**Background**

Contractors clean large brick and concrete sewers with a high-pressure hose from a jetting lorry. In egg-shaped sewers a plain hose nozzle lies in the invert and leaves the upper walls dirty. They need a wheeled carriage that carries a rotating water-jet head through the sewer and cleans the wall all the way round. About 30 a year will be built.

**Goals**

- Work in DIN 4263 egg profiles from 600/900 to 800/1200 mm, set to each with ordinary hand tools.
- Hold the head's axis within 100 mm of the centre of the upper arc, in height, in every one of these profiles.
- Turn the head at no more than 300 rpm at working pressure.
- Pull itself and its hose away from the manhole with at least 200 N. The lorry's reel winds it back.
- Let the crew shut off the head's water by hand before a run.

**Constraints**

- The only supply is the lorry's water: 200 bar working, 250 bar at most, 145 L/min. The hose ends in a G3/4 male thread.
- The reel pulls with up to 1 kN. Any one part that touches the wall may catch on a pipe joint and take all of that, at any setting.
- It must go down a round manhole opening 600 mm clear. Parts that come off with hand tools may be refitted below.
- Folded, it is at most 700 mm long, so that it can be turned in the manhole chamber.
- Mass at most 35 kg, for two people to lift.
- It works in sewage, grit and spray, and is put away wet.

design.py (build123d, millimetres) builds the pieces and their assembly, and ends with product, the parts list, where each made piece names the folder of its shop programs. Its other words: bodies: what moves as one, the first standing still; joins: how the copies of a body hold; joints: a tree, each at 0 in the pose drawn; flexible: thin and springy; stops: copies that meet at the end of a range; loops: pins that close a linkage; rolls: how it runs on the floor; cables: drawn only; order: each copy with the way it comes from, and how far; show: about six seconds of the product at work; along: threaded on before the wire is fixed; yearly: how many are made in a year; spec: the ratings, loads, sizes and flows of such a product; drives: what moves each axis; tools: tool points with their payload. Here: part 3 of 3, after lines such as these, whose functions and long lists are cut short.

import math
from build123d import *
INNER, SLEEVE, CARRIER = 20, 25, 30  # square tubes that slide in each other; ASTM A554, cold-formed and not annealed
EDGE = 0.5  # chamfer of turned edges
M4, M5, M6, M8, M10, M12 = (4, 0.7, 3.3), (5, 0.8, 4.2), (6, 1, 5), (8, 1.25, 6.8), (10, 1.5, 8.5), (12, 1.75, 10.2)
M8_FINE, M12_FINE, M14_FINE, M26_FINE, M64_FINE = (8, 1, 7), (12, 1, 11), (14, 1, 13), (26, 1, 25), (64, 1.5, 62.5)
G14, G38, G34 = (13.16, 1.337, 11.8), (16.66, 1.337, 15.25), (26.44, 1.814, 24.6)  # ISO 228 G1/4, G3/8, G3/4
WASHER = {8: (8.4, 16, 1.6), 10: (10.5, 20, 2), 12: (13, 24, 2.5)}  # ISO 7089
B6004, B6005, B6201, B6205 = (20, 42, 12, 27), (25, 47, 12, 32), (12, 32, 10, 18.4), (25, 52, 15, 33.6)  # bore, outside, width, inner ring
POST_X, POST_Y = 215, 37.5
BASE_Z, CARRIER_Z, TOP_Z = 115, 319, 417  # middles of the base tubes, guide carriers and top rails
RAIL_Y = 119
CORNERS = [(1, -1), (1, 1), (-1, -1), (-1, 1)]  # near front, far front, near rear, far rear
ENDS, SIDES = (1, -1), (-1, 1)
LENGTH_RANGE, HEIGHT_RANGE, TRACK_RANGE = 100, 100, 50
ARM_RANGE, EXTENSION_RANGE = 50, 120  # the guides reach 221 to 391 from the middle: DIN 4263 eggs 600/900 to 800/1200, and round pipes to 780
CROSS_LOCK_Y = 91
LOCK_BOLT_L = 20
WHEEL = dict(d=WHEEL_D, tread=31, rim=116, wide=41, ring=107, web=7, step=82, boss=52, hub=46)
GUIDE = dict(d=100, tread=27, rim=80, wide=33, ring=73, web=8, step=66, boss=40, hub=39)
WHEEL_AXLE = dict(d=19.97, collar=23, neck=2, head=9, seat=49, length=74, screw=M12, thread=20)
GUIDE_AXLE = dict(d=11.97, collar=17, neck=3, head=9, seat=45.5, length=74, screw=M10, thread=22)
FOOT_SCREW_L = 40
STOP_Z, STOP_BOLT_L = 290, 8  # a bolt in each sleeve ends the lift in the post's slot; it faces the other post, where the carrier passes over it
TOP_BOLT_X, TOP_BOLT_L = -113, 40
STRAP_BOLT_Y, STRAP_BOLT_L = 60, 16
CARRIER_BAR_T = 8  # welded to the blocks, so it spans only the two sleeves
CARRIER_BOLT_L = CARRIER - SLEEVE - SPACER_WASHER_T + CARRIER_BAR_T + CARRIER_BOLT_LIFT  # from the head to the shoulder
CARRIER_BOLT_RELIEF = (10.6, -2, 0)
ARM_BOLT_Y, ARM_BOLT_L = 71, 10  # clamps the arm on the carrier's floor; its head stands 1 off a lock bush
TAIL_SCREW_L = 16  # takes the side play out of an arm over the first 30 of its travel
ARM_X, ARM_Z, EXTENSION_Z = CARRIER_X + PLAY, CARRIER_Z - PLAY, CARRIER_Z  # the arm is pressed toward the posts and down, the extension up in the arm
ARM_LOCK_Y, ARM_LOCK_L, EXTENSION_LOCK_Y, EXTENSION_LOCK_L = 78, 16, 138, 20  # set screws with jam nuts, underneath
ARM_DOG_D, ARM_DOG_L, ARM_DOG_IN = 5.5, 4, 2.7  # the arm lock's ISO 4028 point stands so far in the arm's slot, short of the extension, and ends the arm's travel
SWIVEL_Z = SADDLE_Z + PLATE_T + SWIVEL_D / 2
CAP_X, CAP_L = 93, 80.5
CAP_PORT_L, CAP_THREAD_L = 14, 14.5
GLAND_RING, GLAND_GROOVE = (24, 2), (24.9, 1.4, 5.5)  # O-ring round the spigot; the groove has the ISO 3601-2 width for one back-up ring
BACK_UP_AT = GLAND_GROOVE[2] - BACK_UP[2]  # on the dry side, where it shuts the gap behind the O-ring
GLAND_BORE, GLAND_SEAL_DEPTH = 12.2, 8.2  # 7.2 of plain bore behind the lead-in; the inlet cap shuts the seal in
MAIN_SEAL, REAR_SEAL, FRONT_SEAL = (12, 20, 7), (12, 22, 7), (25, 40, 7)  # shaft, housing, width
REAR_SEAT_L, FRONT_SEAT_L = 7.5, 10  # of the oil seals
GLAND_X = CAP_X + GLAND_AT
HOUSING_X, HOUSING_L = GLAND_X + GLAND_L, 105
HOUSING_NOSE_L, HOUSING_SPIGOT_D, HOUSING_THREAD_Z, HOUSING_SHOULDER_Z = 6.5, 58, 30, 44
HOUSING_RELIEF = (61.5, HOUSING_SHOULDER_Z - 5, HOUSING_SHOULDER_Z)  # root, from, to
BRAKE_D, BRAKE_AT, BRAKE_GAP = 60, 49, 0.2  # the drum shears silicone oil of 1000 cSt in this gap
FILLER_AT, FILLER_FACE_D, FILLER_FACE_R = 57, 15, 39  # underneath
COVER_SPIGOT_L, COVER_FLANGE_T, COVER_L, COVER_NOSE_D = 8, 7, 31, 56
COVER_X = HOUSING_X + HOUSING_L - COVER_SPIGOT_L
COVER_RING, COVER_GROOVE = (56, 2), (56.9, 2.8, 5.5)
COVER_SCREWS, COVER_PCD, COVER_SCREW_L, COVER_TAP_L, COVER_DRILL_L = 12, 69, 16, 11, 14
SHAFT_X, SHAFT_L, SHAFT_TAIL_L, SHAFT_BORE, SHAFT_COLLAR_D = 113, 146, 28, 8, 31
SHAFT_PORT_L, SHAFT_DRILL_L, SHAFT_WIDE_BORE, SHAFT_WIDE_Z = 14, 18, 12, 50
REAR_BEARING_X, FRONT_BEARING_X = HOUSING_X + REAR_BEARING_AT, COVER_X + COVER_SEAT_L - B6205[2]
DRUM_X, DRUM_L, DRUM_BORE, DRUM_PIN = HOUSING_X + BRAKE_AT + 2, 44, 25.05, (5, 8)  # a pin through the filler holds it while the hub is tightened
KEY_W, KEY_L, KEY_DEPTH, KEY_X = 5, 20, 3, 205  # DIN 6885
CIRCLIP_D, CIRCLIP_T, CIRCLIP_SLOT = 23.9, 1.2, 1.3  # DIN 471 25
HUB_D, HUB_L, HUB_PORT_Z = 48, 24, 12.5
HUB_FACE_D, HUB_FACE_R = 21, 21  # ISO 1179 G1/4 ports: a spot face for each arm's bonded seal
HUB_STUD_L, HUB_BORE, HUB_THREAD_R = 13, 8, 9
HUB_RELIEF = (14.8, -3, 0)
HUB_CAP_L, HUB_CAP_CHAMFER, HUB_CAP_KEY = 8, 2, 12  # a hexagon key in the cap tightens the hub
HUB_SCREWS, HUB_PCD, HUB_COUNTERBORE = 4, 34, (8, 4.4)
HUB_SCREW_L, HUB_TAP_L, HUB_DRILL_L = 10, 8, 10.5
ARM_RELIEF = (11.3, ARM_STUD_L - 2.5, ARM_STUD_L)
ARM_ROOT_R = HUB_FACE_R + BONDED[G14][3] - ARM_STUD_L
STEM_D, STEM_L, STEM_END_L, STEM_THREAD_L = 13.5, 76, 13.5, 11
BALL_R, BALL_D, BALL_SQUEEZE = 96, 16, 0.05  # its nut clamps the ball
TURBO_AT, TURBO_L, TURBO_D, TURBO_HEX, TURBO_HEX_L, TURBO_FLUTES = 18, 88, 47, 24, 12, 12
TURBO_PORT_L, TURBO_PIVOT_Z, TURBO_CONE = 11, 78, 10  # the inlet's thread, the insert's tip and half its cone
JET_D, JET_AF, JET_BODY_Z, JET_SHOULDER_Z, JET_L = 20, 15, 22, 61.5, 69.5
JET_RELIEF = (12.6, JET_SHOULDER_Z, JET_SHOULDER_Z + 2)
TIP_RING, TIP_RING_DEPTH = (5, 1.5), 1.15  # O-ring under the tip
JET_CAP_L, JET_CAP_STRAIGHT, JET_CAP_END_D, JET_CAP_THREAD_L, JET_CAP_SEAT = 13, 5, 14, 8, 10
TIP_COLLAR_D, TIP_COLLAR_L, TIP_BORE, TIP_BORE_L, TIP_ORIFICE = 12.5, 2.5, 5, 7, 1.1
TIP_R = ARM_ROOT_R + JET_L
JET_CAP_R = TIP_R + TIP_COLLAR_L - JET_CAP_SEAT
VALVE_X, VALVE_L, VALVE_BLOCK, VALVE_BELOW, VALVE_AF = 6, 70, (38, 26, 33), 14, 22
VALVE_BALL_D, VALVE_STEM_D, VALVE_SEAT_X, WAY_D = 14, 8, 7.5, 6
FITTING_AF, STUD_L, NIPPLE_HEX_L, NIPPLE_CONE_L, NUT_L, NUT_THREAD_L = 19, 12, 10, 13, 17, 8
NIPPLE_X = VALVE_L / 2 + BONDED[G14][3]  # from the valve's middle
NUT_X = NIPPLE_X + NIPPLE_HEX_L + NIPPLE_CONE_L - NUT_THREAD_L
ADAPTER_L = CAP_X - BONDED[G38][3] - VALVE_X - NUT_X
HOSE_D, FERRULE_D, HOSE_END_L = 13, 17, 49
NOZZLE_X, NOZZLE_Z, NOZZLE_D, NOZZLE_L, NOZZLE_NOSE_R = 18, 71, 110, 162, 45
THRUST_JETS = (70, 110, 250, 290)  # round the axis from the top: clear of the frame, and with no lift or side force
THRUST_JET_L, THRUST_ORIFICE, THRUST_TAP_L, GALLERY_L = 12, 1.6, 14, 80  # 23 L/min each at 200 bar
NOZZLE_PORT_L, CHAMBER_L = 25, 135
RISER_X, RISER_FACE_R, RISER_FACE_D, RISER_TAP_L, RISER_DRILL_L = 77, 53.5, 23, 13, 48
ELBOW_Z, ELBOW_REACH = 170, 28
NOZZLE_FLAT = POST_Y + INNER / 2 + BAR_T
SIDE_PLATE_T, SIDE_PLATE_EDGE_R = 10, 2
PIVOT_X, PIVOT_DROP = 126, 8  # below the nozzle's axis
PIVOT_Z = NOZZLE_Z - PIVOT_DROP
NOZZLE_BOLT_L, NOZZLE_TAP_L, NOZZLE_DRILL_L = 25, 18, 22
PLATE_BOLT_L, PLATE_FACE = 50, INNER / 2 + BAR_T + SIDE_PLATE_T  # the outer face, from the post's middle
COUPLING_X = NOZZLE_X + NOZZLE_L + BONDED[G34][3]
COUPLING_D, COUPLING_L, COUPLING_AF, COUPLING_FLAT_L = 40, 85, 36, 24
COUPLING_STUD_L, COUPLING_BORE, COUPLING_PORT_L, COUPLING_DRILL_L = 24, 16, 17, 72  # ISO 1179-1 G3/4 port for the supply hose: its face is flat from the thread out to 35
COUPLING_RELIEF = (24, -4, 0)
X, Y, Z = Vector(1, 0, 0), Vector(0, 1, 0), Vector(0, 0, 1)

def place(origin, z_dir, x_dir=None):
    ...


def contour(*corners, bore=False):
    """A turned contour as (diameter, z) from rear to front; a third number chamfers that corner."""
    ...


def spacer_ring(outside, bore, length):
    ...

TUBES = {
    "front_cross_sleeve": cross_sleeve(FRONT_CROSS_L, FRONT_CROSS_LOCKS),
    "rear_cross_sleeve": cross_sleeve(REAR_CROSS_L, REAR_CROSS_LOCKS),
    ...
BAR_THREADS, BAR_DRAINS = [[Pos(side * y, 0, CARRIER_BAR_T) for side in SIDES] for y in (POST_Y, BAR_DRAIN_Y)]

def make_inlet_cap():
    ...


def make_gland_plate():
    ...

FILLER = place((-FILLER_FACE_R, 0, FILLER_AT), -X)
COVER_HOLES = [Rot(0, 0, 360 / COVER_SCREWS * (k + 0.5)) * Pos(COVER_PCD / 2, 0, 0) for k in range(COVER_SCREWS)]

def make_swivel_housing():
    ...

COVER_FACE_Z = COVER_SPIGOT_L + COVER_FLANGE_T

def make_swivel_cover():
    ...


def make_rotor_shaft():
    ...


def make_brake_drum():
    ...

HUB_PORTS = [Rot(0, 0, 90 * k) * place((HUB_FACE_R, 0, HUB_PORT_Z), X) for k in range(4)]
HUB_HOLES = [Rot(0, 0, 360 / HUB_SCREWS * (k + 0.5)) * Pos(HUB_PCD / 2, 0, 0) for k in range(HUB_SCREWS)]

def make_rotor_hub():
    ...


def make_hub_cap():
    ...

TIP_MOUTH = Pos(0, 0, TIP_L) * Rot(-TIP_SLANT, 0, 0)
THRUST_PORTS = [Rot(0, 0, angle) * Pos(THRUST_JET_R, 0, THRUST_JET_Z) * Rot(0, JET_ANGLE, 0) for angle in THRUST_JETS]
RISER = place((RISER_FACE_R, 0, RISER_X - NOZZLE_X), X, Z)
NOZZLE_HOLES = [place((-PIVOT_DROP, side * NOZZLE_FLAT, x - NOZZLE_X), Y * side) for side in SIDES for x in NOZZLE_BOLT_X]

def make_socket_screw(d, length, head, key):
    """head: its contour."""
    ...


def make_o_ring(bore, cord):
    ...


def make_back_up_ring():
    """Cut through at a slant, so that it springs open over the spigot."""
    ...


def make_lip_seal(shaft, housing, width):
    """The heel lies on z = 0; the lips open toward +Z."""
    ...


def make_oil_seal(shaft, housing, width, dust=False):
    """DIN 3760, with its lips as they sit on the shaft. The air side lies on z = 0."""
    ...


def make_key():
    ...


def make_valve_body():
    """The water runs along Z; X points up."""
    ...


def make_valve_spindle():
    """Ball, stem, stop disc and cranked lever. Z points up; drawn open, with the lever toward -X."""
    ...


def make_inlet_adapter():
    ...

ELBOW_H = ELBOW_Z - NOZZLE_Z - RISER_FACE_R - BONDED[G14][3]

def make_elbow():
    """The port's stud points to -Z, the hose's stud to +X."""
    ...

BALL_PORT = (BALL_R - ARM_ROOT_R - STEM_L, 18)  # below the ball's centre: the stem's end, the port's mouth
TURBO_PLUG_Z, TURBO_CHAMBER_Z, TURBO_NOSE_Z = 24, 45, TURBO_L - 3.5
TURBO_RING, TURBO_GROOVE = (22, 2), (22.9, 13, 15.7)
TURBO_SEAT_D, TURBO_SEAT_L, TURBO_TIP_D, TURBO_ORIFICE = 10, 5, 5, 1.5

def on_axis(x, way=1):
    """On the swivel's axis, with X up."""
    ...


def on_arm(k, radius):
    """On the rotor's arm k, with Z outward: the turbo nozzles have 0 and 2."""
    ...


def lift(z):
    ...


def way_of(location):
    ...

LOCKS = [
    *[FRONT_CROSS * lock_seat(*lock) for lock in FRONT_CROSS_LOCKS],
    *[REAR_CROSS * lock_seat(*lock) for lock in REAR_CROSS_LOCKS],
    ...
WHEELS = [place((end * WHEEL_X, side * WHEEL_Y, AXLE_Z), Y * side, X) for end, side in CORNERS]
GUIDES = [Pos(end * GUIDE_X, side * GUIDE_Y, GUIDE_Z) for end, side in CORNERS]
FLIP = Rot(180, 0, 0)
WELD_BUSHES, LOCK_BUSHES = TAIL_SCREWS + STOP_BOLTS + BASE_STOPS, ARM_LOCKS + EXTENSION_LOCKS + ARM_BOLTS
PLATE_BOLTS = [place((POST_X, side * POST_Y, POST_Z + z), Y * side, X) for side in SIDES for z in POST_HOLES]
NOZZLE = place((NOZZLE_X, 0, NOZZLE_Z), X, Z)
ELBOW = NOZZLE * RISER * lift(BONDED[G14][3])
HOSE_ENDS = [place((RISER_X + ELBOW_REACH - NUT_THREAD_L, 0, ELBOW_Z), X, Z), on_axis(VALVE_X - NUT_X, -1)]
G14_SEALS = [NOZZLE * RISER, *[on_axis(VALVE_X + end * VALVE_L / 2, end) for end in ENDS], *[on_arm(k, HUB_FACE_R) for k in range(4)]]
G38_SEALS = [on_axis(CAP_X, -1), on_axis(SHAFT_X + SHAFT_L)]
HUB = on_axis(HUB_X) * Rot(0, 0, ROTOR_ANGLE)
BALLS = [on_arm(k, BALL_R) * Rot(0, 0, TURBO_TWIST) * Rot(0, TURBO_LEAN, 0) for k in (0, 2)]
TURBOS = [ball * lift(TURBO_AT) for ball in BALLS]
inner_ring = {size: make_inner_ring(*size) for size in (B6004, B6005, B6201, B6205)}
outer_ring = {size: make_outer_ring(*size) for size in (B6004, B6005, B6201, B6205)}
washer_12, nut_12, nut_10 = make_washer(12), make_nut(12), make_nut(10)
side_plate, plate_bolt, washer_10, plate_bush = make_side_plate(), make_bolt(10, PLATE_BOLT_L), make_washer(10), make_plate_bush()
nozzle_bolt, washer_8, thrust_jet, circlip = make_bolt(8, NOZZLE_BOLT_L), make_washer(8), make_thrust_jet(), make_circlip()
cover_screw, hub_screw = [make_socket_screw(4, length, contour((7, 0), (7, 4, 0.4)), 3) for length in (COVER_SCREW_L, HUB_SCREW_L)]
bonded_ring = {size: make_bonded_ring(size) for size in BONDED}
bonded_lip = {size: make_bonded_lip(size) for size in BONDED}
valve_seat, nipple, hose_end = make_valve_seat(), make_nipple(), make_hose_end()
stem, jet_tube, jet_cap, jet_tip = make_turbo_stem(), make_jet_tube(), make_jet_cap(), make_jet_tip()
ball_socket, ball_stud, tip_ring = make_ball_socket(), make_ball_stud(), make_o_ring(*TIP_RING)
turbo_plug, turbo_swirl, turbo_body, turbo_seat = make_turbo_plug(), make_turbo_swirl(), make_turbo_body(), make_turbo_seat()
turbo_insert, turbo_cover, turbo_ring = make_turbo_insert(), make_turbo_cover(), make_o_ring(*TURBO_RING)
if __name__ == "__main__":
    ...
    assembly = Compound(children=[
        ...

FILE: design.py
        *[place((PIVOT_X, side * (NOZZLE_FLAT + SIDE_PLATE_T * (side > 0)), PIVOT_Z), -Y, X) * side_plate for side in SIDES],  # Side plate
        *[NOZZLE * at * lift(SIDE_PLATE_T) * washer_8 for at in NOZZLE_HOLES],  # Nozzle washer
        *[NOZZLE * at * lift(SIDE_PLATE_T + WASHER[8][2]) * nozzle_bolt for at in NOZZLE_HOLES],  # Nozzle bolt
        *[at * lift(PLATE_FACE + WASHER[10][2]) * plate_bolt for at in PLATE_BOLTS],  # Plate bolt
        *[at * lift(PLATE_FACE) * washer_10 for at in PLATE_BOLTS],  # Plate washer
        *[at * FLIP * lift(INNER / 2) * nut_10 for at in PLATE_BOLTS],  # Plate nut
        ELBOW * make_elbow(),  # Elbow-1
        *[at * hose_end for at in HOSE_ENDS],  # Hose end
        *[at * bonded_ring[G14] for at in G14_SEALS],  # Small seal ring
        *[at * bonded_lip[G14] for at in G14_SEALS],  # Small seal lip
        *[at * bonded_ring[G38] for at in G38_SEALS],  # Swivel seal ring
        *[at * bonded_lip[G38] for at in G38_SEALS],  # Swivel seal lip
        on_axis(VALVE_X) * make_valve_body(),  # Valve body-1
        *[on_axis(VALVE_X, end) * valve_seat for end in ENDS],  # Valve seat
        Pos(VALVE_X, 0, SWIVEL_Z) * make_valve_spindle(),  # Valve spindle-1
        *[on_axis(VALVE_X + end * NIPPLE_X, end) * nipple for end in ENDS],  # Nipple
        on_axis(VALVE_X + NUT_X) * make_inlet_adapter(),  # Inlet adapter-1
        on_axis(CAP_X) * make_inlet_cap(),  # Inlet cap-1
        on_axis(GLAND_X) * make_gland_plate(),  # Gland plate-1
        on_axis(GLAND_X + (GLAND_GROOVE[1] + BACK_UP_AT) / 2) * make_o_ring(*GLAND_RING),  # Gland O-ring-1
        on_axis(GLAND_X + BACK_UP_AT) * make_back_up_ring(),  # Gland back-up ring-1
        on_axis(GLAND_X + GLAND_SEAL_DEPTH, -1) * make_lip_seal(*MAIN_SEAL),  # Main seal-1
        on_axis(HOUSING_X + REAR_SEAT_L - REAR_SEAL[2]) * make_oil_seal(*REAR_SEAL),  # Rear oil seal-1
        on_axis(HOUSING_X) * make_swivel_housing(),  # Swivel housing-1
        on_axis(HOUSING_X) * FILLER * spacer_ring(12, 8.2, 1),  # Filler ring-1
        on_axis(HOUSING_X) * FILLER * lift(1) * make_socket_screw(8, 8, contour((12, 0), (12, 3, EDGE)), 4),  # Filler plug-1
        on_axis(COVER_X) * make_swivel_cover(),  # Swivel cover-1
        on_axis(COVER_X + (COVER_GROOVE[1] + COVER_GROOVE[2]) / 2) * make_o_ring(*COVER_RING),  # Cover O-ring-1
        *[on_axis(COVER_X + COVER_FACE_Z) * at * cover_screw for at in COVER_HOLES],  # Cover screw
        on_axis(COVER_X + COVER_L - FRONT_SEAT_L + FRONT_SEAL[2], -1) * make_oil_seal(*FRONT_SEAL, dust=True),  # Front oil seal-1
        on_axis(REAR_BEARING_X) * outer_ring[B6005],  # Swivel bearing outer-1
        on_axis(REAR_BEARING_X) * inner_ring[B6005],  # Swivel bearing inner-1
        on_axis(FRONT_BEARING_X) * outer_ring[B6205],  # Front bearing outer-1
        on_axis(FRONT_BEARING_X) * inner_ring[B6205],  # Front bearing inner-1
        on_axis(SHAFT_X) * make_rotor_shaft(),  # Rotor shaft-1
        *[on_axis(x) * circlip for x in (REAR_BEARING_X - CIRCLIP_T, FRONT_BEARING_X + B6205[2])],  # Circlip
        Pos(KEY_X, 0, SWIVEL_Z + B6005[0] / 2 - KEY_DEPTH) * make_key(),  # Key-1
        on_axis(DRUM_X) * make_brake_drum(),  # Brake drum-1
        HUB * make_rotor_hub(),  # Rotor hub-1
        HUB * lift(HUB_L) * make_hub_cap(),  # Hub cap-1
        *[HUB * at * lift(HUB_L + HUB_CAP_L - HUB_COUNTERBORE[1]) * hub_screw for at in HUB_HOLES],  # Hub screw
        *[on_arm(k, ARM_ROOT_R) * jet_tube for k in (1, 3)],  # Jet tube
        *[on_arm(k, TIP_R - TIP_RING_DEPTH / 2) * tip_ring for k in (1, 3)],  # Tip O-ring
        *[on_arm(k, TIP_R) * jet_tip for k in (1, 3)],  # Jet tip
        *[on_arm(k, JET_CAP_R) * jet_cap for k in (1, 3)],  # Jet cap
        *[on_arm(k, ARM_ROOT_R) * stem for k in (0, 2)],  # Turbo stem
        *[on_arm(k, BALL_R) * ball_socket for k in (0, 2)],  # Ball socket
        *[at * ball_stud for at in BALLS],  # Ball stud
        *[at * turbo_plug for at in TURBOS],  # Turbo plug
        *[at * lift((TURBO_GROOVE[1] + TURBO_GROOVE[2]) / 2) * turbo_ring for at in TURBOS],  # Turbo O-ring
        *[at * turbo_swirl for at in TURBOS],  # Turbo swirl
        *[at * turbo_body for at in TURBOS],  # Turbo body
        *[at * turbo_seat for at in TURBOS],  # Turbo seat
        *[at * lift(TURBO_PIVOT_Z) * Rot(0, TURBO_CONE, 0) * turbo_insert for at in TURBOS],  # Turbo insert
        *[at * turbo_cover for at in TURBOS],  # Turbo cover
    ])


# ================================================================ product
def copies(name, *numbers):
    return [f"{name}-{n}" for n in numbers]


def first(name, count):
    return copies(name, *range(1, count + 1))


def ones(*names):
    return [f"{name}-1" for name in names]


def each(k, *names):
    return [f"{name}-{k}" for name in names]


def thread(size, male, start, end, at=Location()):
    return {"male": male, "d": size[0], "pitch": size[1], "from": tuple((at * lift(start)).position), "to": tuple((at * lift(end)).position)}


def made(name, material="stainless steel 304", finish="brushed stainless steel", threads=()):
    return {name: {"folder": name.lower().replace(" ", "_"), "material": material, "finish": finish, **({"threads": list(threads)} if threads else {})}}


def bright(name, *threads, material="stainless steel 316"):
    return made(name, material, "polished stainless steel", threads)


def unit(name, material, finish, grams, *threads):
    return {"bought": name, "material": material, "finish": finish, "grams": grams, **({"threads": list(threads)} if threads else {})}


def a2(name):
    return {"bought": name, "material": "stainless steel 304", "finish": "stainless steel"}


def put(names, way=None, travel=None):
    names = [names] if isinstance(names, str) else names
    return {"put": names, **({"from": tuple(way), "travel": travel} if travel else {})}


def group(name, *steps):
    return {"group": name, "steps": list(steps)}


def put_boss(k):
    return put(f"Lock boss-{k}", way_of(LOCKS[k - 1]), 20)


def put_lock_bolts(*numbers):
    return [put(f"Lock bolt-{k}", way_of(LOCKS[k - 1]), 25) for k in numbers]


def wheel_parts(kind, k):
    """What turns, and what the axle clamps."""
    turning = each(k, f"{kind} tyre", f"{kind} centre") + copies(f"{kind} bearing outer", 2 * k - 1, 2 * k)
    fixed = each(k, f"{kind} sleeve", f"{kind} spacer", f"{kind} axle") + copies(f"{kind} bearing inner", 2 * k - 1, 2 * k)
    return turning, fixed + each(k, f"{kind} washer", f"{kind} nut")


def wheel_steps(kind, k, out):
    return [
        group(
            f"{kind} {k}", put(each(k, f"{kind} centre", f"{kind} tyre")), put(each(2 * k - 1, f"{kind} bearing outer", f"{kind} bearing inner"), -out, 30),
            put(f"{kind} sleeve-{k}", out, 50), put(each(2 * k, f"{kind} bearing outer", f"{kind} bearing inner"), out, 30),
            put(f"{kind} axle-{k}", out, 90), put(f"{kind} spacer-{k}", -out, 40)),
        put(f"@{kind} {k}", out, 100), put(f"{kind} washer-{k}", -out, 25), put(f"{kind} nut-{k}", -out, 25)]


def corner_parts(k):
    rail = each(k, "Rail sleeve") + each(4 + k, "Lock boss", "Lock bolt") + [f"Weld bush-{12 + k}", f"Stop bolt-{8 + k}"] if k < 3 else each(k - 2, "Inner rail")
    return each(k, "Track tube", "Axle plate") + rail + wheel_parts("Wheel", k)[1]


def corner_weldment(k, end, side):
    rail = [put(f"Rail sleeve-{k}", -X, 30), put_boss(4 + k), put_bush(f"Weld bush-{12 + k}")] if end > 0 else [put(f"Inner rail-{k - 2}", X, 30)]
    return group(f"{PLACES[k]} corner", put(f"Track tube-{k}"), put(f"Axle plate-{k}", Y * side, 20), *rail)


def foot_screws(k):
    return copies("Foot screw", *range(4 * k - 3, 4 * k + 1))


def foot_pins(k):
    return copies("Foot pin", 2 * k - 1, 2 * k)


def post_parts(k):
    return [POST_COPIES[k - 1], *each(k, "Foot plate", "Clamp plate"), *foot_pins(k), *foot_screws(k)]


def carrier_bushes(n):
    return [bush for k in (2 * n - 1, 2 * n) for bush in (f"Weld bush-{k}", f"Lock bush-{k}", f"Lock bush-{8 + k}")]


def carrier_plates(name):
    return first("Mouth plate", 2) if name == "Front" else []

def carrier_parts(n, name):
    at_each_post = ("Stop bolt", "Spacer washer", "Carrier bolt", "Tail screw", "Carrier nut", "Arm bolt", "Arm lock", "Jam nut")
    return [
        *ones(f"{name} carrier tube", f"{name} carrier bar"), *first(f"{name} carrier block", 2), *carrier_plates(name), *carrier_bushes(n),
        *[c for k in (2 * n - 1, 2 * n) for c in each(k, *at_each_post) + each(4 + k, "Weld bush") + each(8 + k, "Lock boss", "Lock bolt")]]


def put_bush(bush):
    return put(bush, way_of(BUSH_SEATS[bush]), 10)


def carrier_weldment(n, name, out):
    return group(
        f"{name} carrier", put(f"{name} carrier tube-1"), put(first(f"{name} carrier block", 2), out, 40), put(f"{name} carrier bar-1", out, 20),
        *[put(plate, -out, 10) for plate in carrier_plates(name)], *[put_bush(bush) for bush in carrier_bushes(n)])


def sleeve_steps(n, name):
    """The carrier is a closed ring: it goes onto its sleeves before their lock bosses are welded on."""
    both = (2 * n - 1, 2 * n)
    return [*[put_bush(f"Weld bush-{4 + k}") for k in both], put(f"@{name} carrier", -Z, 120), *[put_boss(8 + k) for k in both]]


def carrier_steps(k, end, side):
    return [
        put(f"Stop bolt-{k}", Y * -side, 12), put(f"Spacer washer-{k}", Z, 30), put(f"Carrier bolt-{k}", X * end, 25),
        group(f"arm {k}", put(f"Guide arm-{k}"), put_bush(f"Lock bush-{4 + k}"), put(f"Nose collar-{k}", Y * side, 15)),
        put(f"@arm {k}", Y * side, 120), put(f"Arm bolt-{k}", Z, 20), put(f"Arm lock-{k}", -Z, 20), put(f"Jam nut-{k}", -Z, 15),
        put(f"Tail screw-{k}", X * -end, 20), put(f"Carrier nut-{k}", X * -end, 20),
        put(EXTENSION_COPIES[k - 1], Y * side, 170), put(f"Extension lock-{k}", -Z, 25), put(f"Jam nut-{4 + k}", -Z, 15)]


def put_port_seal(k):
    """On the hub's port for arm k."""
    return put(each(4 + k, "Small seal ring", "Small seal lip"), way_of(on_arm(k, 0)), 15)


def turbo_steps(k):
    """The round stem is tightened by the hexagon of its ball fitting."""
    stem, out = way_of(on_arm(2 * k - 2, 0)), way_of(TURBOS[k - 1])
    return [
        group(f"stem {k}", put(f"Turbo stem-{k}"), put(each(k, "Ball socket", "Ball stud"), stem, 30)),
        put_port_seal(2 * k - 2), put(f"@stem {k}", stem, 30), put(each(k, *TURBO_PARTS, "Turbo insert"), out, 30)]


def jet_steps(k):
    """The tube comes tight wherever its thread ends; the tip is aimed afterwards, as the cap is tightened."""
    out = way_of(on_arm(2 * k - 1, 0))
    return [put_port_seal(2 * k - 1), put(f"Jet tube-{k}", out, 30), put(f"Tip O-ring-{k}", out, 20), put(f"Jet tip-{k}", out, 20), put(f"Jet cap-{k}", out, 25)]


def slide(name, on, moves, at, axis, travel, holds_by, **more):
    return {"name": name, "type": "slide", "on": on, "moves": moves, "at": at, "axis": tuple(axis), "range": [0, travel], "holds_by": holds_by, **more}


def hinge(name, on, moves, at, **more):
    return {"name": name, "type": "hinge", "on": on, "moves": moves, "at": tuple(at.position), "axis": way_of(at), **more}


def flow(start, mouth, bore, **settings):
    return {"of": "water", "bar": WORKING_BAR, "in": start, "out": tuple(mouth.position), "bore": bore, **settings}


WORKING_BAR, RATED_BAR, HOSE_PULL = 200, 250, 1000  # the pull in newtons, as the hose is wound in
INLET = (COUPLING_X + COUPLING_L - 5, 0, NOZZLE_Z)
LINK_OUTLET = tuple((HOSE_ENDS[1] * lift(HOSE_END_L - 2)).position)
VALVE_SETTINGS = {"open": {"valve": 0}, "shut": {"valve": 90}}
PLACES = dict(enumerate(["near front", "far front", "near rear", "far rear"], 1))
NUMBERED = list(enumerate(CORNERS, 1))
POST_COPIES = first("Front post", 2) + first("Rear post", 2)
EXTENSION_COPIES = ["Arm extension-1", "Left arm extension-1", "Left arm extension-2", "Arm extension-2"]
POST_SLEEVE_COPIES = ["Right post sleeve-1", "Left post sleeve-1", "Left post sleeve-2", "Right post sleeve-2"]
FRONT_RAILS = ones("Near top rail", "Far top rail")
TOP_RAIL_COPIES = FRONT_RAILS + first("Rear top rail", 2)
LOCKED = [*copies("Front cross sleeve", 1, 1), *copies("Rear cross sleeve", 1, 1), *first("Rail sleeve", 2), *FRONT_RAILS, *POST_SLEEVE_COPIES]
BUSH_SEATS = dict(zip(first("Weld bush", 14) + first("Lock bush", 12), WELD_BUSHES + LOCK_BUSHES))
BAR_TAPS = [thread(M12_FINE, False, 0, -CARRIER_BAR_T, at) for at in BAR_THREADS]
TURBO_PARTS = ["Turbo plug", "Turbo O-ring", "Turbo swirl", "Turbo body", "Turbo seat", "Turbo cover"]
VALVE_PARTS = ["Valve body-1", *first("Valve seat", 2)]
WHEEL_NAME = "wheel 150 x 41, blue elastic rubber 70 Shore A on polyamide, seats for two 6004, 300 kg"
GUIDE_NAME = "wheel 100 x 33, blue elastic rubber 70 Shore A on polyamide, seats for two 6201, 150 kg"
VALVE_NAME = "block ball valve G1/4, female, DN 6, 500 bar, stainless steel 316, cranked lever"
TURBO_NAME = "rotary turbo nozzle G1/4 female, orifice 1.5, 20 degree cone, 250 bar"
BALL_NAME = "adjustable ball fitting G1/4 female to male, 275 bar"
HOSE_NAME = "hydraulic hose assembly DN6, 2 x G 1/4 swivel in stainless steel, 1400 mm, 400 bar, bend radius 45"
SEAL_NAMES = {
    "Small": "bonded seal G 1/4, 13.74 x 20.57 x 2.03, nitrile, 400 bar, self-centring",
    "Swivel": "bonded seal G 3/8, 17.28 x 23.8 x 2.03, nitrile, 400 bar, self-centring",
    "Coupling": "bonded seal G 3/4, 27.05 x 34.93 x 2.49, nitrile, 400 bar, self-centring"}
HOSE_MOUTHS = [tuple((at * lift(HOSE_END_L)).position) for at in HOSE_ENDS]

product = {
    "name": "Power pipe cleaner: wheeled water-jet carriage",
    "yearly": 30,
    "pieces": {
        **{name: entry for tube in TUBES for name, entry in made(tube.replace("_", " ").capitalize()).items()},
        **made("Axle plate"), **made("Foot plate"), **made("Mouth plate"), **made("Nose collar"), **made("Strap"), **made("Spacer washer"),
        **made("Clamp plate"), **made("Saddle"), **made("Lock boss"), **made("Weld bush"), **made("Lock bush"),
        **made("Front carrier bar", threads=BAR_TAPS), **made("Rear carrier bar", threads=BAR_TAPS),
        **made("Carrier bolt", finish="stainless steel", threads=[thread(M12_FINE, True, -CARRIER_BOLT_L, CARRIER_BOLT_RELIEF[1])]),
        **made("Arm extension", "aluminium 6061-T6", "aluminium"), **made("Left arm extension", "aluminium 6061-T6", "aluminium"),
        **made("Plate bush"), **made("Wheel spacer"), **made("Wheel sleeve"), **made("Guide spacer"), **made("Guide sleeve"),
        **made("Wheel axle", finish="stainless steel", threads=[thread(M12, True, -WHEEL_AXLE["length"], WHEEL_AXLE["thread"] - WHEEL_AXLE["length"])]),
        **made("Guide axle", finish="stainless steel", threads=[thread(M10, True, -GUIDE_AXLE["length"], GUIDE_AXLE["thread"] - GUIDE_AXLE["length"])]),
        **made("Side plate", "phenolic laminate", "#b5cfb0 plastic"),
        **made("Thrust nozzle", "aluminium 6061-T6", "#1c46a8 paint", [thread(G34, False, NOZZLE_L, NOZZLE_L - NOZZLE_PORT_L), thread(G14, False, 0, -RISER_TAP_L, RISER)]),
        **bright("Coupling", thread(G34, True, -COUPLING_STUD_L, COUPLING_RELIEF[1]), thread(G34, False, COUPLING_L, COUPLING_L - COUPLING_PORT_L)),
        **bright("Inlet cap", thread(G38, False, 0, CAP_PORT_L), thread(M64_FINE, False, CAP_L, CAP_L - CAP_THREAD_L)),
        **bright("Swivel housing", thread(M64_FINE, True, HOUSING_THREAD_Z, HOUSING_RELIEF[1]), thread(M8_FINE, False, 0, BRAKE_D / 2 - FILLER_FACE_R, FILLER)),
        **bright("Swivel cover"), **bright("Hub cap"),
        **made("Gland plate", "stainless steel 316", "stainless steel"),
        **made("Rotor shaft", "stainless steel 420", "stainless steel", [thread(G38, False, SHAFT_L, SHAFT_L - SHAFT_PORT_L)]),
        **made("Brake drum", "aluminium 6061-T6", "aluminium"),
        **bright("Rotor hub", thread(G38, True, -HUB_STUD_L, HUB_RELIEF[1]), *[thread(G14, False, 0, HUB_THREAD_R - HUB_FACE_R, at) for at in HUB_PORTS]),
        **bright("Turbo stem", thread(G14, True, 0, ARM_RELIEF[1]), thread(G14, True, STEM_L, STEM_L - STEM_THREAD_L)),
        **bright("Jet tube", thread(G14, True, 0, ARM_RELIEF[1]), thread(M14_FINE, True, JET_L, JET_RELIEF[2])),
        **bright("Jet cap", thread(M14_FINE, False, 0, JET_CAP_THREAD_L)),
        **made("Jet tip", "brass C360", "brass"),
        "Lock bolt": a2(f"ISO4017 M8x{LOCK_BOLT_L}"), "Top bolt": a2(f"ISO4017 M8x{TOP_BOLT_L}"), "Stop bolt": a2(f"ISO4017 M8x{STOP_BOLT_L}"),
        "Arm bolt": a2(f"ISO4017 M8x{ARM_BOLT_L}"), "Nozzle bolt": a2(f"ISO4017 M8x{NOZZLE_BOLT_L}"), "Strap bolt": a2(f"ISO4017 M6x{STRAP_BOLT_L}"),
        "Plate bolt": a2(f"ISO4017 M10x{PLATE_BOLT_L}"), "Foot screw": a2(f"ISO7380 M5x{FOOT_SCREW_L}"), "Cover screw": a2(f"ISO4762 M4x{COVER_SCREW_L}"),
        "Arm lock": unit(f"set screw with dog point ISO 4028 M8 x {ARM_LOCK_L}, A2", "stainless steel 304", "stainless steel", 4, thread(M8, True, 0, ARM_DOG_L - ARM_LOCK_L)),
        "Extension lock": a2(f"ISO4026 M8x{EXTENSION_LOCK_L}"), "Tail screw": a2(f"ISO4026 M8x{TAIL_SCREW_L}"),
        "Jam nut": a2("ISO4035 M8"), "Hub screw": a2(f"ISO4762 M4x{HUB_SCREW_L}"),
        "Foot pin": {**unit("slotted spring pin ISO 8752 3 x 6, heavy duty, stainless", "stainless spring steel 301", "stainless steel", 0.2), "flexible": True},
        "Top nut": a2("ISO7040 M8"), "Carrier nut": a2("ISO4032 M8"), "Wheel nut": a2("ISO7040 M12"), "Guide nut": a2("ISO7040 M10"), "Plate nut": a2("ISO7040 M10"),
        "Wheel washer": a2("ISO7089 M12"), "Guide washer": a2("ISO7089 M10"), "Plate washer": a2("ISO7089 M10"),
        "Nozzle washer": a2("ISO7089 M8"), "Top washer": a2("ISO7089 M8"),
        "Wheel tyre": unit(WHEEL_NAME, "rubber NR", "#1663cc rubber", 290), "Wheel centre": unit(WHEEL_NAME, "PA6", "black plastic", 210),
        "Guide tyre": unit(GUIDE_NAME, "rubber NR", "#1663cc rubber", 95), "Guide centre": unit(GUIDE_NAME, "PA6", "black plastic", 100),
        **{f"{where} bearing {ring}": {"bought": f"BEARING {size}", "material": "stainless steel 420", "finish": "black rubber" if (where, ring) == ("Wheel", "outer") else "stainless steel"}
           for where, size in (("Wheel", 6004), ("Guide", 6201), ("Swivel", 6005)) for ring in ("outer", "inner")},
        **{f"Front bearing {ring}": {"bought": "BEARING 6205", "material": "bearing steel 100Cr6", "finish": "bright steel"} for ring in ("outer", "inner")},  # in the brake's oil
        "Thrust jet": unit("sewer nozzle jet insert M8, ceramic orifice 1.6", "stainless steel 316", "stainless steel", 3, thread(M8, True, 0, -THRUST_JET_L)),
        **{f"{where} seal ring": unit(name, "stainless steel 316", "stainless steel", grams) for (where, name), grams in zip(SEAL_NAMES.items(), (2, 2.3, 5))},
        **{f"{where} seal lip": unit(name, "rubber NBR", "black rubber", 0.2) for where, name in SEAL_NAMES.items()},
        "Elbow": unit("adjustable long elbow G1/4 male to male, stainless, 400 bar", "stainless steel 316", "stainless steel", 95,
                      thread(G14, True, 0, -STUD_L), thread(G14, True, ELBOW_REACH, ELBOW_REACH - STUD_L, place((0, 0, ELBOW_H), X))),
        "Hose end": unit(HOSE_NAME, "stainless steel 316", "stainless steel", 60, thread(G14, False, 0, NUT_THREAD_L)),
        "Nipple": unit("double nipple G1/4, stainless, 400 bar", "stainless steel 316", "stainless steel", 48,
                       thread(G14, True, 0, -STUD_L), thread(G14, True, NIPPLE_HEX_L, NIPPLE_HEX_L + NIPPLE_CONE_L)),
        "Inlet adapter": unit("adapter G1/4 swivel nut to G3/8 male, stainless, 400 bar", "stainless steel 316", "stainless steel", 80,
                              thread(G14, False, 0, NUT_THREAD_L), thread(G38, True, ADAPTER_L, ADAPTER_L + STUD_L)),
        "Valve body": unit(VALVE_NAME, "stainless steel 316", "stainless steel", 300, *[thread(G14, False, end * VALVE_L / 2, end * (VALVE_L / 2 - STUD_L - 1)) for end in ENDS]),
        "Valve seat": unit(VALVE_NAME, "acetal (POM)", "white plastic", 0.5),
        "Valve spindle": unit(VALVE_NAME, "stainless steel 316", "stainless steel", 85),
        "Gland O-ring": {"bought": "ORING 24x2", "material": "rubber NBR"},
        "Gland back-up ring": {**unit("back-up ring 25 x 28 x 1.4, PTFE, scarf-cut, 400 bar", "PTFE", "white plastic", 0.4), "flexible": True},
        "Tip O-ring": {"bought": "ORING 5x1.5", "material": "rubber NBR"},
        "Cover O-ring": {"bought": "ORING 56x2", "material": "rubber NBR"},
        "Main seal": unit("spring-loaded rotary lip seal 12 x 20 x 7, filled PTFE, 275 bar", "PTFE", "dark grey plastic", 3),
        "Rear oil seal": unit("rotary shaft seal 12 x 22 x 7, type A, nbr", "rubber NBR", "black rubber", 4.1),
        "Front oil seal": unit("rotary shaft seal 25 x 40 x 7, type AS, nbr", "rubber NBR", "black rubber", 11.8),
        "Filler ring": unit("flat sealing ring DIN 7603 8 x 12 x 1, copper, for M8", "copper", "copper", 0.5),
        "Filler plug": unit("screw plug DIN908 M8x1, stainless, hexagon socket 4", "stainless steel 316", "stainless steel", 5, thread(M8_FINE, True, 0, -8)),
        "Circlip": unit("shaft circlip DIN 471 25 x 1.2, groove 23.9 x 1.3", "spring steel", "blackened spring steel", 1.9),
        "Key": unit("parallel key DIN6885 A 5 x 5 x 20, steel C45", "steel C45", "bright steel", 3.7),
        "Ball socket": unit(BALL_NAME, "stainless steel 316", "polished stainless steel", 42, thread(G14, False, -BALL_PORT[1], -BALL_PORT[0])),
        "Ball stud": unit(BALL_NAME, "stainless steel 316", "polished stainless steel", 27, thread(G14, True, TURBO_AT + TURBO_PORT_L, 12)),
        "Turbo plug": unit(TURBO_NAME, "brass", "brass", 80, thread(G14, False, 0, TURBO_PORT_L), thread(M26_FINE, True, TURBO_GROOVE[2], TURBO_PLUG_Z)),
        "Turbo O-ring": unit(TURBO_NAME, "rubber NBR", "black rubber", 0.3),
        "Turbo swirl": unit(TURBO_NAME, "acetal (POM)", "#b89a62 plastic", 2),
        "Turbo body": unit(TURBO_NAME, "brass", "brass", 140, thread(M26_FINE, False, TURBO_HEX_L, TURBO_PLUG_Z + 2)),
        "Turbo seat": unit(TURBO_NAME, "ceramic", "#3f9c86 plastic", 2),
        "Turbo insert": unit(TURBO_NAME, "PPS-GF40", "black plastic", 4),
        "Turbo cover": unit(TURBO_NAME, "PA6", "#202124 plastic", 55),
    },
    "bodies": {
        "front base": ones("Front cross sleeve", "Thrust nozzle"),
        "rear base": [
            "Rear cross sleeve-1", *each(3, "Lock boss", "Lock bolt"), *each(4, "Lock boss", "Lock bolt"),
            *copies("Weld bush", 11, 12), *copies("Stop bolt", 7, 8), *post_parts(3), *post_parts(4)],
        **{f"{where} corner": corner_parts(k) for k, where in PLACES.items()},
        "front top": [
            *FRONT_RAILS, *POST_SLEEVE_COPIES[:2], "Top tie-1", *copies("Lock boss", 7, 8), *copies("Lock bolt", 7, 8), *carrier_parts(1, "Front"),
            *first("Saddle", 2), *first("Strap", 2), *first("Strap bolt", 4), *first("Cover screw", COVER_SCREWS), *ones("Swivel bearing outer", "Front bearing outer"),
            *ones("Inlet cap", "Gland plate", "Gland O-ring", "Gland back-up ring", "Main seal", "Rear oil seal", "Swivel housing", "Filler ring", "Filler plug", "Swivel cover"),
            *ones("Cover O-ring", "Front oil seal", "Inlet adapter", "Swivel seal ring", "Swivel seal lip"),
            *VALVE_PARTS, *first("Nipple", 2), *copies("Small seal ring", 2, 3), *copies("Small seal lip", 2, 3), "Hose end-2"],
        "rear top": [
            *POST_SLEEVE_COPIES[2:], "Top tie-2", *carrier_parts(2, "Rear"),
            *[c for k in (1, 2) for c in each(k, "Rear top rail", "Top inner rail", "Top bolt", "Top washer", "Top nut")]],
        **{f"{where} arm": each(k, "Guide arm", "Nose collar", "Extension lock") + each(4 + k, "Lock bush", "Jam nut") for k, where in PLACES.items()},
        **{f"{where} extension": [EXTENSION_COPIES[k - 1], *wheel_parts("Guide", k)[1]] for k, where in PLACES.items()},
        **{f"{where} wheel": wheel_parts("Wheel", k)[0] for k, where in PLACES.items()},
        **{f"{where} guide": wheel_parts("Guide", k)[0] for k, where in PLACES.items()},
        "rotor": [
            *ones("Rotor shaft", "Swivel bearing inner", "Front bearing inner", "Key", "Brake drum", "Rotor hub", "Hub cap"), *first("Hub screw", HUB_SCREWS),
            *each(2, "Swivel seal ring", "Swivel seal lip"), *copies("Small seal ring", 4, 5, 6, 7), *copies("Small seal lip", 4, 5, 6, 7),
            *[c for k in (1, 2) for c in each(k, "Circlip", "Jet tube", "Tip O-ring", "Jet tip", "Jet cap", "Turbo stem", "Ball socket", "Ball stud", *TURBO_PARTS)]],
        **{f"insert {k}": each(k, "Turbo insert") for k in (1, 2)},
        "valve": ones("Valve spindle"),
    },
    # All welds are TIG, pickled and passivated afterwards. The glue is thread locker, and sealant at the jet inserts and ball fittings.
    # Torques in N m: foot screws and strap bolts 1.2, which their plates bear as springs; hub screws 2.5; tail screws, arm bolts and extension locks 3;
    # lock bolts and top nuts 4, but the top rails' two lock bolts 8; carrier and stop bolts 6; jam nuts 8;
    # nozzle bolts and jet caps 10; plate nuts 15; axle nuts 20 (M10) and 40 (M12); rotor arms 25; hub 30.
    "joins": [
        *[[f"Lock boss-{k}", tube, "weld"] for k, tube in enumerate(LOCKED, 1)],
        *[[*each(k, "Axle plate", "Track tube"), "weld"] for k in PLACES],
        *[[piece, f"{name} carrier tube-1", "weld"] for n, name in ((1, "Front"), (2, "Rear")) for piece in carrier_bushes(n) + carrier_plates(name)],
        *[[f"Weld bush-{4 + k}", sleeve, "weld"] for k, sleeve in enumerate(POST_SLEEVE_COPIES + LOCKED[:6], 1)],
        *[[piece, f"Guide arm-{k}", "weld"] for k in PLACES for piece in (f"Lock bush-{4 + k}", f"Nose collar-{k}")],
        *[[pin, f"Foot plate-{k}", "press"] for k in PLACES for pin in foot_pins(k)],
        *[[post, f"Foot plate-{k}", "weld"] for k, post in enumerate(POST_COPIES, 1)],
        *[[*each(k, "Rail sleeve", other), "weld"] for k in (1, 2) for other in ("Track tube", "Axle plate")],
        *[[f"Inner rail-{k}", f"Track tube-{k + 2}", "weld"] for k in (1, 2)],
        *[[sleeve, rail, "weld"] for sleeve, rail in zip(POST_SLEEVE_COPIES, TOP_RAIL_COPIES)],
        *[[f"Top tie-{k // 2 + 1}", rail, "weld"] for k, rail in enumerate(TOP_RAIL_COPIES)],
        *[[saddle_copy, rail, "weld"] for saddle_copy in first("Saddle", 2) for rail in FRONT_RAILS],
        *[[f"{name} carrier block-{k}", f"{name} carrier {other}-1", "weld"] for name in ("Front", "Rear") for k in (1, 2) for other in ("tube", "bar")],
        *[[f"{kind} bearing outer-{n}", f"{kind} centre-{(n + 1) // 2}", "press"] for kind in ("Wheel", "Guide") for n in range(1, 9)],
        *[[ring, "Rotor shaft-1", "press"] for ring in ones("Swivel bearing inner", "Front bearing inner")],
        ["Rear oil seal-1", "Swivel housing-1", "press"], ["Front oil seal-1", "Swivel cover-1", "press"],
        *[[clip, "Rotor shaft-1", "snap"] for clip in first("Circlip", 2)],
        *[[*each(k, a, b), "press"] for k in (1, 2) for a, b in (("Turbo cover", "Turbo body"), ("Turbo seat", "Turbo body"), ("Turbo swirl", "Turbo plug"))],
        *[[jet, "Thrust nozzle-1", "glue"] for jet in first("Thrust jet", len(THRUST_JETS))],
        *[[other, "Rotor hub-1", "glue"] for other in ["Rotor shaft-1", *first("Turbo stem", 2), *first("Jet tube", 2)]],
        *[[screw, f"Clamp plate-{k}", "glue"] for k in PLACES for screw in foot_screws(k)],
        *[[f"Stop bolt-{k}", f"Weld bush-{4 + k}", "glue"] for k in range(1, 11)],
        *[[f"Carrier bolt-{k}", "Front carrier bar-1" if end > 0 else "Rear carrier bar-1", "glue"] for k, (end, _) in NUMBERED],
        *[[f"Strap bolt-{n}", f"Saddle-{(n + 1) // 2}", "glue"] for n in (1, 2, 3, 4)],
        *[[*each(k, a, b), "glue"] for k in (1, 2) for a, b in (("Turbo stem", "Ball socket"), ("Ball stud", "Turbo plug"))],
        *[[*each(k, "Ball socket", "Ball stud"), "clamp"] for k in (1, 2)],
        ["Strap-1", "Inlet cap-1", "clamp"], ["Strap-2", "Swivel housing-1", "clamp"],
    ],
    # The ball fittings, the jet tips, the carriers' index holes and the thrust nozzle's tilt (up to 10 degrees, for the hose's sake) are set once and clamped: no joints here
    "joints": [
        slide("near track", "front base", "near front corner", (POST_X, -CROSS_LOCK_Y, BASE_Z), -Y, TRACK_RANGE, ["Lock bolt-1", "Track tube-1"]),
        slide("far track", "front base", "far front corner", (POST_X, CROSS_LOCK_Y, BASE_Z), Y, TRACK_RANGE, ["Lock bolt-2", "Track tube-2"]),
        slide("length", "near front corner", "near rear corner", (0, -RAIL_Y, BASE_Z), -X, LENGTH_RANGE, ["Lock bolt-5", "Inner rail-1"]),
        slide("near rear track", "near rear corner", "rear base", (-POST_X, -CROSS_LOCK_Y, BASE_Z), Y, TRACK_RANGE, ["Lock bolt-3", "Track tube-3"]),
        slide("far rear track", "rear base", "far rear corner", (-POST_X, CROSS_LOCK_Y, BASE_Z), Y, TRACK_RANGE, ["Lock bolt-4", "Track tube-4"]),
        slide("height", "front base", "front top", (POST_X, -POST_Y, CARRIER_Z), Z, HEIGHT_RANGE, ["Lock bolt-9", "Front post-1"]),
        slide("rear height", "rear base", "rear top", (-POST_X, -POST_Y, CARRIER_Z), Z, HEIGHT_RANGE, ["Lock bolt-11", "Rear post-1"]),
        *[slide(f"{PLACES[k]} arm", "front top" if end > 0 else "rear top", f"{PLACES[k]} arm", (end * ARM_X, side * ARM_BOLT_Y, ARM_Z), Y * side, ARM_RANGE,
                each(k, "Arm bolt", "Guide arm")) for k, (end, side) in NUMBERED],
        *[slide(f"{PLACES[k]} extension", f"{PLACES[k]} arm", f"{PLACES[k]} extension", (end * ARM_X, side * EXTENSION_LOCK_Y, EXTENSION_Z), Y * side, EXTENSION_RANGE,
                [f"Extension lock-{k}", EXTENSION_COPIES[k - 1]]) for k, (end, side) in NUMBERED],
        *[hinge(f"{where} wheel", f"{where} corner", f"{where} wheel", WHEELS[k - 1] * lift(WHEEL["hub"] / 2)) for k, where in PLACES.items()],
        *[hinge(f"{where} guide", f"{where} extension", f"{where} guide", GUIDES[k - 1] * lift(GUIDE["hub"] / 2)) for k, where in PLACES.items()],
        hinge("rotor", "front top", "rotor", on_axis(FRONT_BEARING_X), holds_by="load"),
        *[hinge(f"insert {k}", "rotor", f"insert {k}", TURBOS[k - 1] * lift(TURBO_PIVOT_Z), holds_by="load") for k in (1, 2)],
        hinge("valve", "front top", "valve", place((VALVE_X, 0, SWIVEL_Z), -Z), range=[0, 90], holds_by=ones("Valve spindle", "Valve body")),
    ],
    "stops": [
        *[{"joint": joint, "at": at, "between": [f"Stop bolt-{4 + k}", f"Track tube-{k}"]}
          for k, joint in enumerate(["near track", "far track", "near rear track", "far rear track"], 1) for at in (0, TRACK_RANGE)],
        *[{"joint": "length", "at": at, "between": ["Stop bolt-9", "Inner rail-1"]} for at in (0, LENGTH_RANGE)],
        *[{"joint": joint, "at": at, "between": [f"Stop bolt-{k}", POST_COPIES[k - 1]]} for joint, k in (("height", 1), ("rear height", 3)) for at in (0, HEIGHT_RANGE)],
        *[{"joint": f"{where} arm", "at": at, "between": each(k, "Arm lock", "Guide arm")} for k, where in PLACES.items() for at in (0, ARM_RANGE)],
        *[{"joint": f"{where} extension", "at": at, "between": [EXTENSION_COPIES[k - 1], f"{stop}-{k}"]}
          for k, where in PLACES.items() for at, stop in ((0, "Guide arm"), (EXTENSION_RANGE, "Extension lock"))],
    ],
    "loops": [
        {"between": ["far front corner", "far rear corner"], "type": "slot", "at": (0, RAIL_Y, BASE_Z), "axis": (0, 0, 1), "along": (1, 0, 0)},
        {"between": ["front top", "rear top"], "type": "slot", "at": (0, -POST_Y, TOP_Z), "axis": (0, 0, 1), "along": (1, 0, 0)},
        {"between": ["front top", "rear top"], "type": "slot", "at": (0, POST_Y, TOP_Z), "axis": (0, 1, 0), "along": (1, 0, 0)},
    ],
    # The jets give 2 N m at 200 bar and 2.5 at 250, against 0.6 of seals and bearings; the oil brake and the flung water hold the rotor to 220 rpm.
    "drives": [{"joint": "rotor", "by": ones("Swivel housing", "Rotor hub"), "rated": 2, "peak": 2.5, "speed": 1320}],
    "tools": [{"on": "Turbo cover-1", "at": tuple((TURBOS[0] * lift(TURBO_L)).position), "payload_kg": 0}],  # it carries nothing but its nozzles
    "rolls": {"along": [-1, 0, 0], "wheels": [[f"{where} wheel", f"Wheel tyre-{k}"] for k, where in PLACES.items()]},
    # There are no electrics. The only supply is water, 200 bar and 145 L/min from the jetting lorry, whose dump valve stops the tool:
    # 92 L/min leave by the four thrust jets (275 N), and 53 L/min take this hose, which costs 48 bar, to the valve, the swivel and the rotor.
    # The hose is 1400 long, and needs 1350 on this way at full height and length. The spare hangs in a bight on the far side
    "cables": [{"d": HOSE_D, "finish": "black rubber", "through": [
        ["front base", HOSE_MOUTHS[0], (1, 0, 0)],
        ["front base", (215, 0, 208), (0.55, 0, 1)],
        ["front top", (221, 7, 312), (-0.3, 0.2, 1)],
        ["front top", (187, 21, 363), (-1, 0.35, 0.8)],
        ["front top", (122, 71, 408), (-0.85, 1, 0.5)],
        ["front top", (88, 126, 412), (-0.45, 1, -0.45)],
        ["front top", (76, 172, 335), (0, 0.1, -1)],
        ["front top", (49, 172, 248), (-1, 0, -1)],
        ["front top", (-38, 172, 216), (-1, 0, -0.1)],
        ["rear top", (-127, 148, 195), (-1, -0.8, -0.15)],
        ["rear top", (-184, 49, 234), (-0.3, -1, 0.85)],
        ["rear top", (-213, 1, 309), (-0.35, -0.2, 1)],
        ["rear top", (-245, 0, 400), (-0.05, 0, 1)],
        ["rear top", (-218, 0, 454), (1, 0, 0.7)],
        ["front top", HOSE_MOUTHS[1], (1, 0, 0)]]}],
    "order": [
        *[corner_weldment(k, end, side) for k, (end, side) in NUMBERED],
        group("front cross", put("Front cross sleeve-1"), put_boss(1), put_boss(2), put_bush("Weld bush-9"), put_bush("Weld bush-10")),
        group("rear cross", put("Rear cross sleeve-1"), put_boss(3), put_boss(4), put_bush("Weld bush-11"), put_bush("Weld bush-12")),
        group("far side", put("@far front corner"), put("@far rear corner", -X, 220)),
        put("@near front corner"), put("@near rear corner", -X, 220), put("@front cross", Y, 130), put("@rear cross", Y, 130), put("@far side", Y, 130),
        *put_lock_bolts(1, 2, 3, 4, 5, 6), *[put(f"Stop bolt-{k}", -Z, 12) for k in range(5, 11)],
        *[step for k in PLACES for step in (
            group(f"post {k}", put(f"Foot plate-{k}"), put(POST_COPIES[k - 1], Z, 20), put(foot_pins(k), -Z, 10)),
            put(f"@post {k}", Z, 40), put(f"Clamp plate-{k}", -Z, 40), put(foot_screws(k), Z, 50))],
        group(
            "thrust unit", put("Thrust nozzle-1"), *[put(f"Thrust jet-{k}", way_of(NOZZLE * at), 20) for k, at in enumerate(THRUST_PORTS, 1)],
            put(ones("Coupling seal ring", "Coupling seal lip"), X, 20), put("Coupling-1", X, 30),
            put(ones("Small seal ring", "Small seal lip"), Z, 20), put("Elbow-1", Z, 30), put("Hose end-1", X, 30),
            put("Side plate-1", -Y, 30), put("Side plate-2", Y, 30),
            *[put(copies(name, *pair), out, 40) for pair, out in (((1, 2), Y), ((3, 4), -Y)) for name in ("Nozzle washer", "Nozzle bolt")]),
        put(copies("Plate bush", 1, 2), -Y, 30), put(copies("Plate bush", 3, 4), Y, 30),
        {"put": ["@thrust unit"], "path": [[-130, 0, 0], [0, 0, 420]]},
        *[step for k, side in zip((1, 2, 3, 4), (-1, -1, 1, 1)) for step in (
            put(f"Plate washer-{k}", Y * side, 15), put(f"Plate bolt-{k}", Y * side, 60), put(f"Plate nut-{k}", Y * -side, 15))],
        carrier_weldment(1, "Front", X), carrier_weldment(2, "Rear", -X),
        group(
            "rear top", put("Top tie-2"), put("Rear top rail-1", -Y, 30), put("Rear top rail-2", Y, 30), put(POST_SLEEVE_COPIES[2:], -Z, 30), *sleeve_steps(2, "Rear"),
            put(first("Top inner rail", 2), X, 110),
            *[step for k, side in enumerate(SIDES, 1) for step in (put(f"Top bolt-{k}", Y * side, 45), put(f"Top washer-{k}", Y * -side, 17), put(f"Top nut-{k}", Y * -side, 15))]),
        group(
            "top frame", put("Top tie-1"), put(FRONT_RAILS[0], -Y, 30), put(FRONT_RAILS[1], Y, 30), put(POST_SLEEVE_COPIES[:2], -Z, 30),
            put_boss(7), put_boss(8), put(first("Saddle", 2), Z, 20), *sleeve_steps(1, "Front"), put("@rear top", -X, 180), *put_lock_bolts(7, 8)),
        put("@top frame", Z, 220), *put_lock_bolts(9, 10, 11, 12),
        *[step for k, (end, side) in NUMBERED for step in carrier_steps(k, end, side)],
        *[step for k, (end, side) in NUMBERED for step in wheel_steps("Wheel", k, Y * side) + wheel_steps("Guide", k, Z)],
        group(
            "spindle", put("Rotor shaft-1"), put(ones("Swivel bearing outer", "Swivel bearing inner"), -X, 60), put("Circlip-1", -X, 50), put("Key-1", Z, 15),
            put("Brake drum-1", X, 100), put(ones("Front bearing outer", "Front bearing inner"), X, 40), put("Circlip-2", X, 30)),
        group("cover", put("Swivel cover-1"), put("Cover O-ring-1", -X, 20), put("Front oil seal-1", X, 20)),
        group("gland", put("Gland plate-1"), put("Main seal-1", -X, 20), put("Gland back-up ring-1", -X, 20), put("Gland O-ring-1", -X, 20)),
        group("hub", put("Rotor hub-1"), put("Hub cap-1", X, 15), put(first("Hub screw", HUB_SCREWS), X, 20)),
        group(
            "head", put("Swivel housing-1"), put("Rear oil seal-1", -X, 20), put("@spindle", X, 140), put("@cover", X, 50), put(first("Cover screw", COVER_SCREWS), X, 30),
            put("@gland", -X, 30), put("Inlet cap-1", -X, 80), put(each(2, "Swivel seal ring", "Swivel seal lip"), X, 20), put("@hub", X, 30),
            put("Filler ring-1", -Z, 20), put("Filler plug-1", -Z, 20),
            *jet_steps(1), *jet_steps(2), *turbo_steps(1), *turbo_steps(2),
            put(ones("Swivel seal ring", "Swivel seal lip"), -X, 20), put("Inlet adapter-1", -X, 30), put("Nipple-1", -X, 30),
            put(each(2, "Small seal ring", "Small seal lip"), -X, 25), put([*VALVE_PARTS, "Valve spindle-1"], -X, 30),
            put(each(3, "Small seal ring", "Small seal lip"), -X, 20), put("Nipple-2", -X, 30)),
        put("@head", Z, 150), put(first("Strap", 2), Z, 100), put(first("Strap bolt", 4), Z, 25), put("Hose end-2", -X, 30),
    ],
    "show": [
        {"move": {"valve": 90}, "seconds": 0.5},
        {"move": {"length": LENGTH_RANGE, "near track": TRACK_RANGE, "far track": TRACK_RANGE}, "seconds": 1},
        {"move": {"height": HEIGHT_RANGE, **{f"{where} arm": ARM_RANGE for where in PLACES.values()}}, "seconds": 1},
        {"move": {f"{where} extension": EXTENSION_RANGE for where in PLACES.values()}, "seconds": 0.7},
        {"move": {"valve": 0}, "seconds": 0.5},
        {"move": {"roll": 400, "rotor": 1080, "insert 1": 3600, "insert 2": 3600,
                  **{f"{PLACES[k]} guide": -side * math.degrees(400 / (GUIDE["d"] / 2)) for k, (_, side) in NUMBERED}}, "seconds": 3.5, "steady": True},
    ],
    "spec": {
        "grams": 25000,
        "mates": [["Coupling-1", "G3/4"]],
        "loads": [
            *[{"in": wet, "bar": RATED_BAR} for wet in ones("Coupling", "Thrust nozzle", "Inlet cap", "Rotor shaft", "Rotor hub")],
            {"on": "Coupling-1", "newtons": HOSE_PULL, "way": (1, 0, 0), "at": INLET},
            *[{"on": f"Guide axle-{k}", "newtons": HOSE_PULL, "way": (-1, 0, 0), "at": tuple((GUIDES[k - 1] * lift(GUIDE["hub"] / 2)).position)} for k in (1, 3)]],
        # The link hose joins the two halves of the water's way; behind it the 200 bar are reached only with the nozzles blocked
        "flows": [
            *[flow(INLET, NOZZLE * at * lift(-1), THRUST_ORIFICE) for at in THRUST_PORTS],
            flow(INLET, HOSE_ENDS[0] * lift(HOSE_END_L - 2), WAY_D),
            *[flow(LINK_OUTLET, on_arm(k, TIP_R) * TIP_MOUTH * lift(-1), TIP_ORIFICE, **VALVE_SETTINGS) for k in (1, 3)],
            *[flow(LINK_OUTLET, at * lift(TURBO_NOSE_Z - 1), TURBO_ORIFICE, **VALVE_SETTINGS) for at in TURBOS]],
    },
}
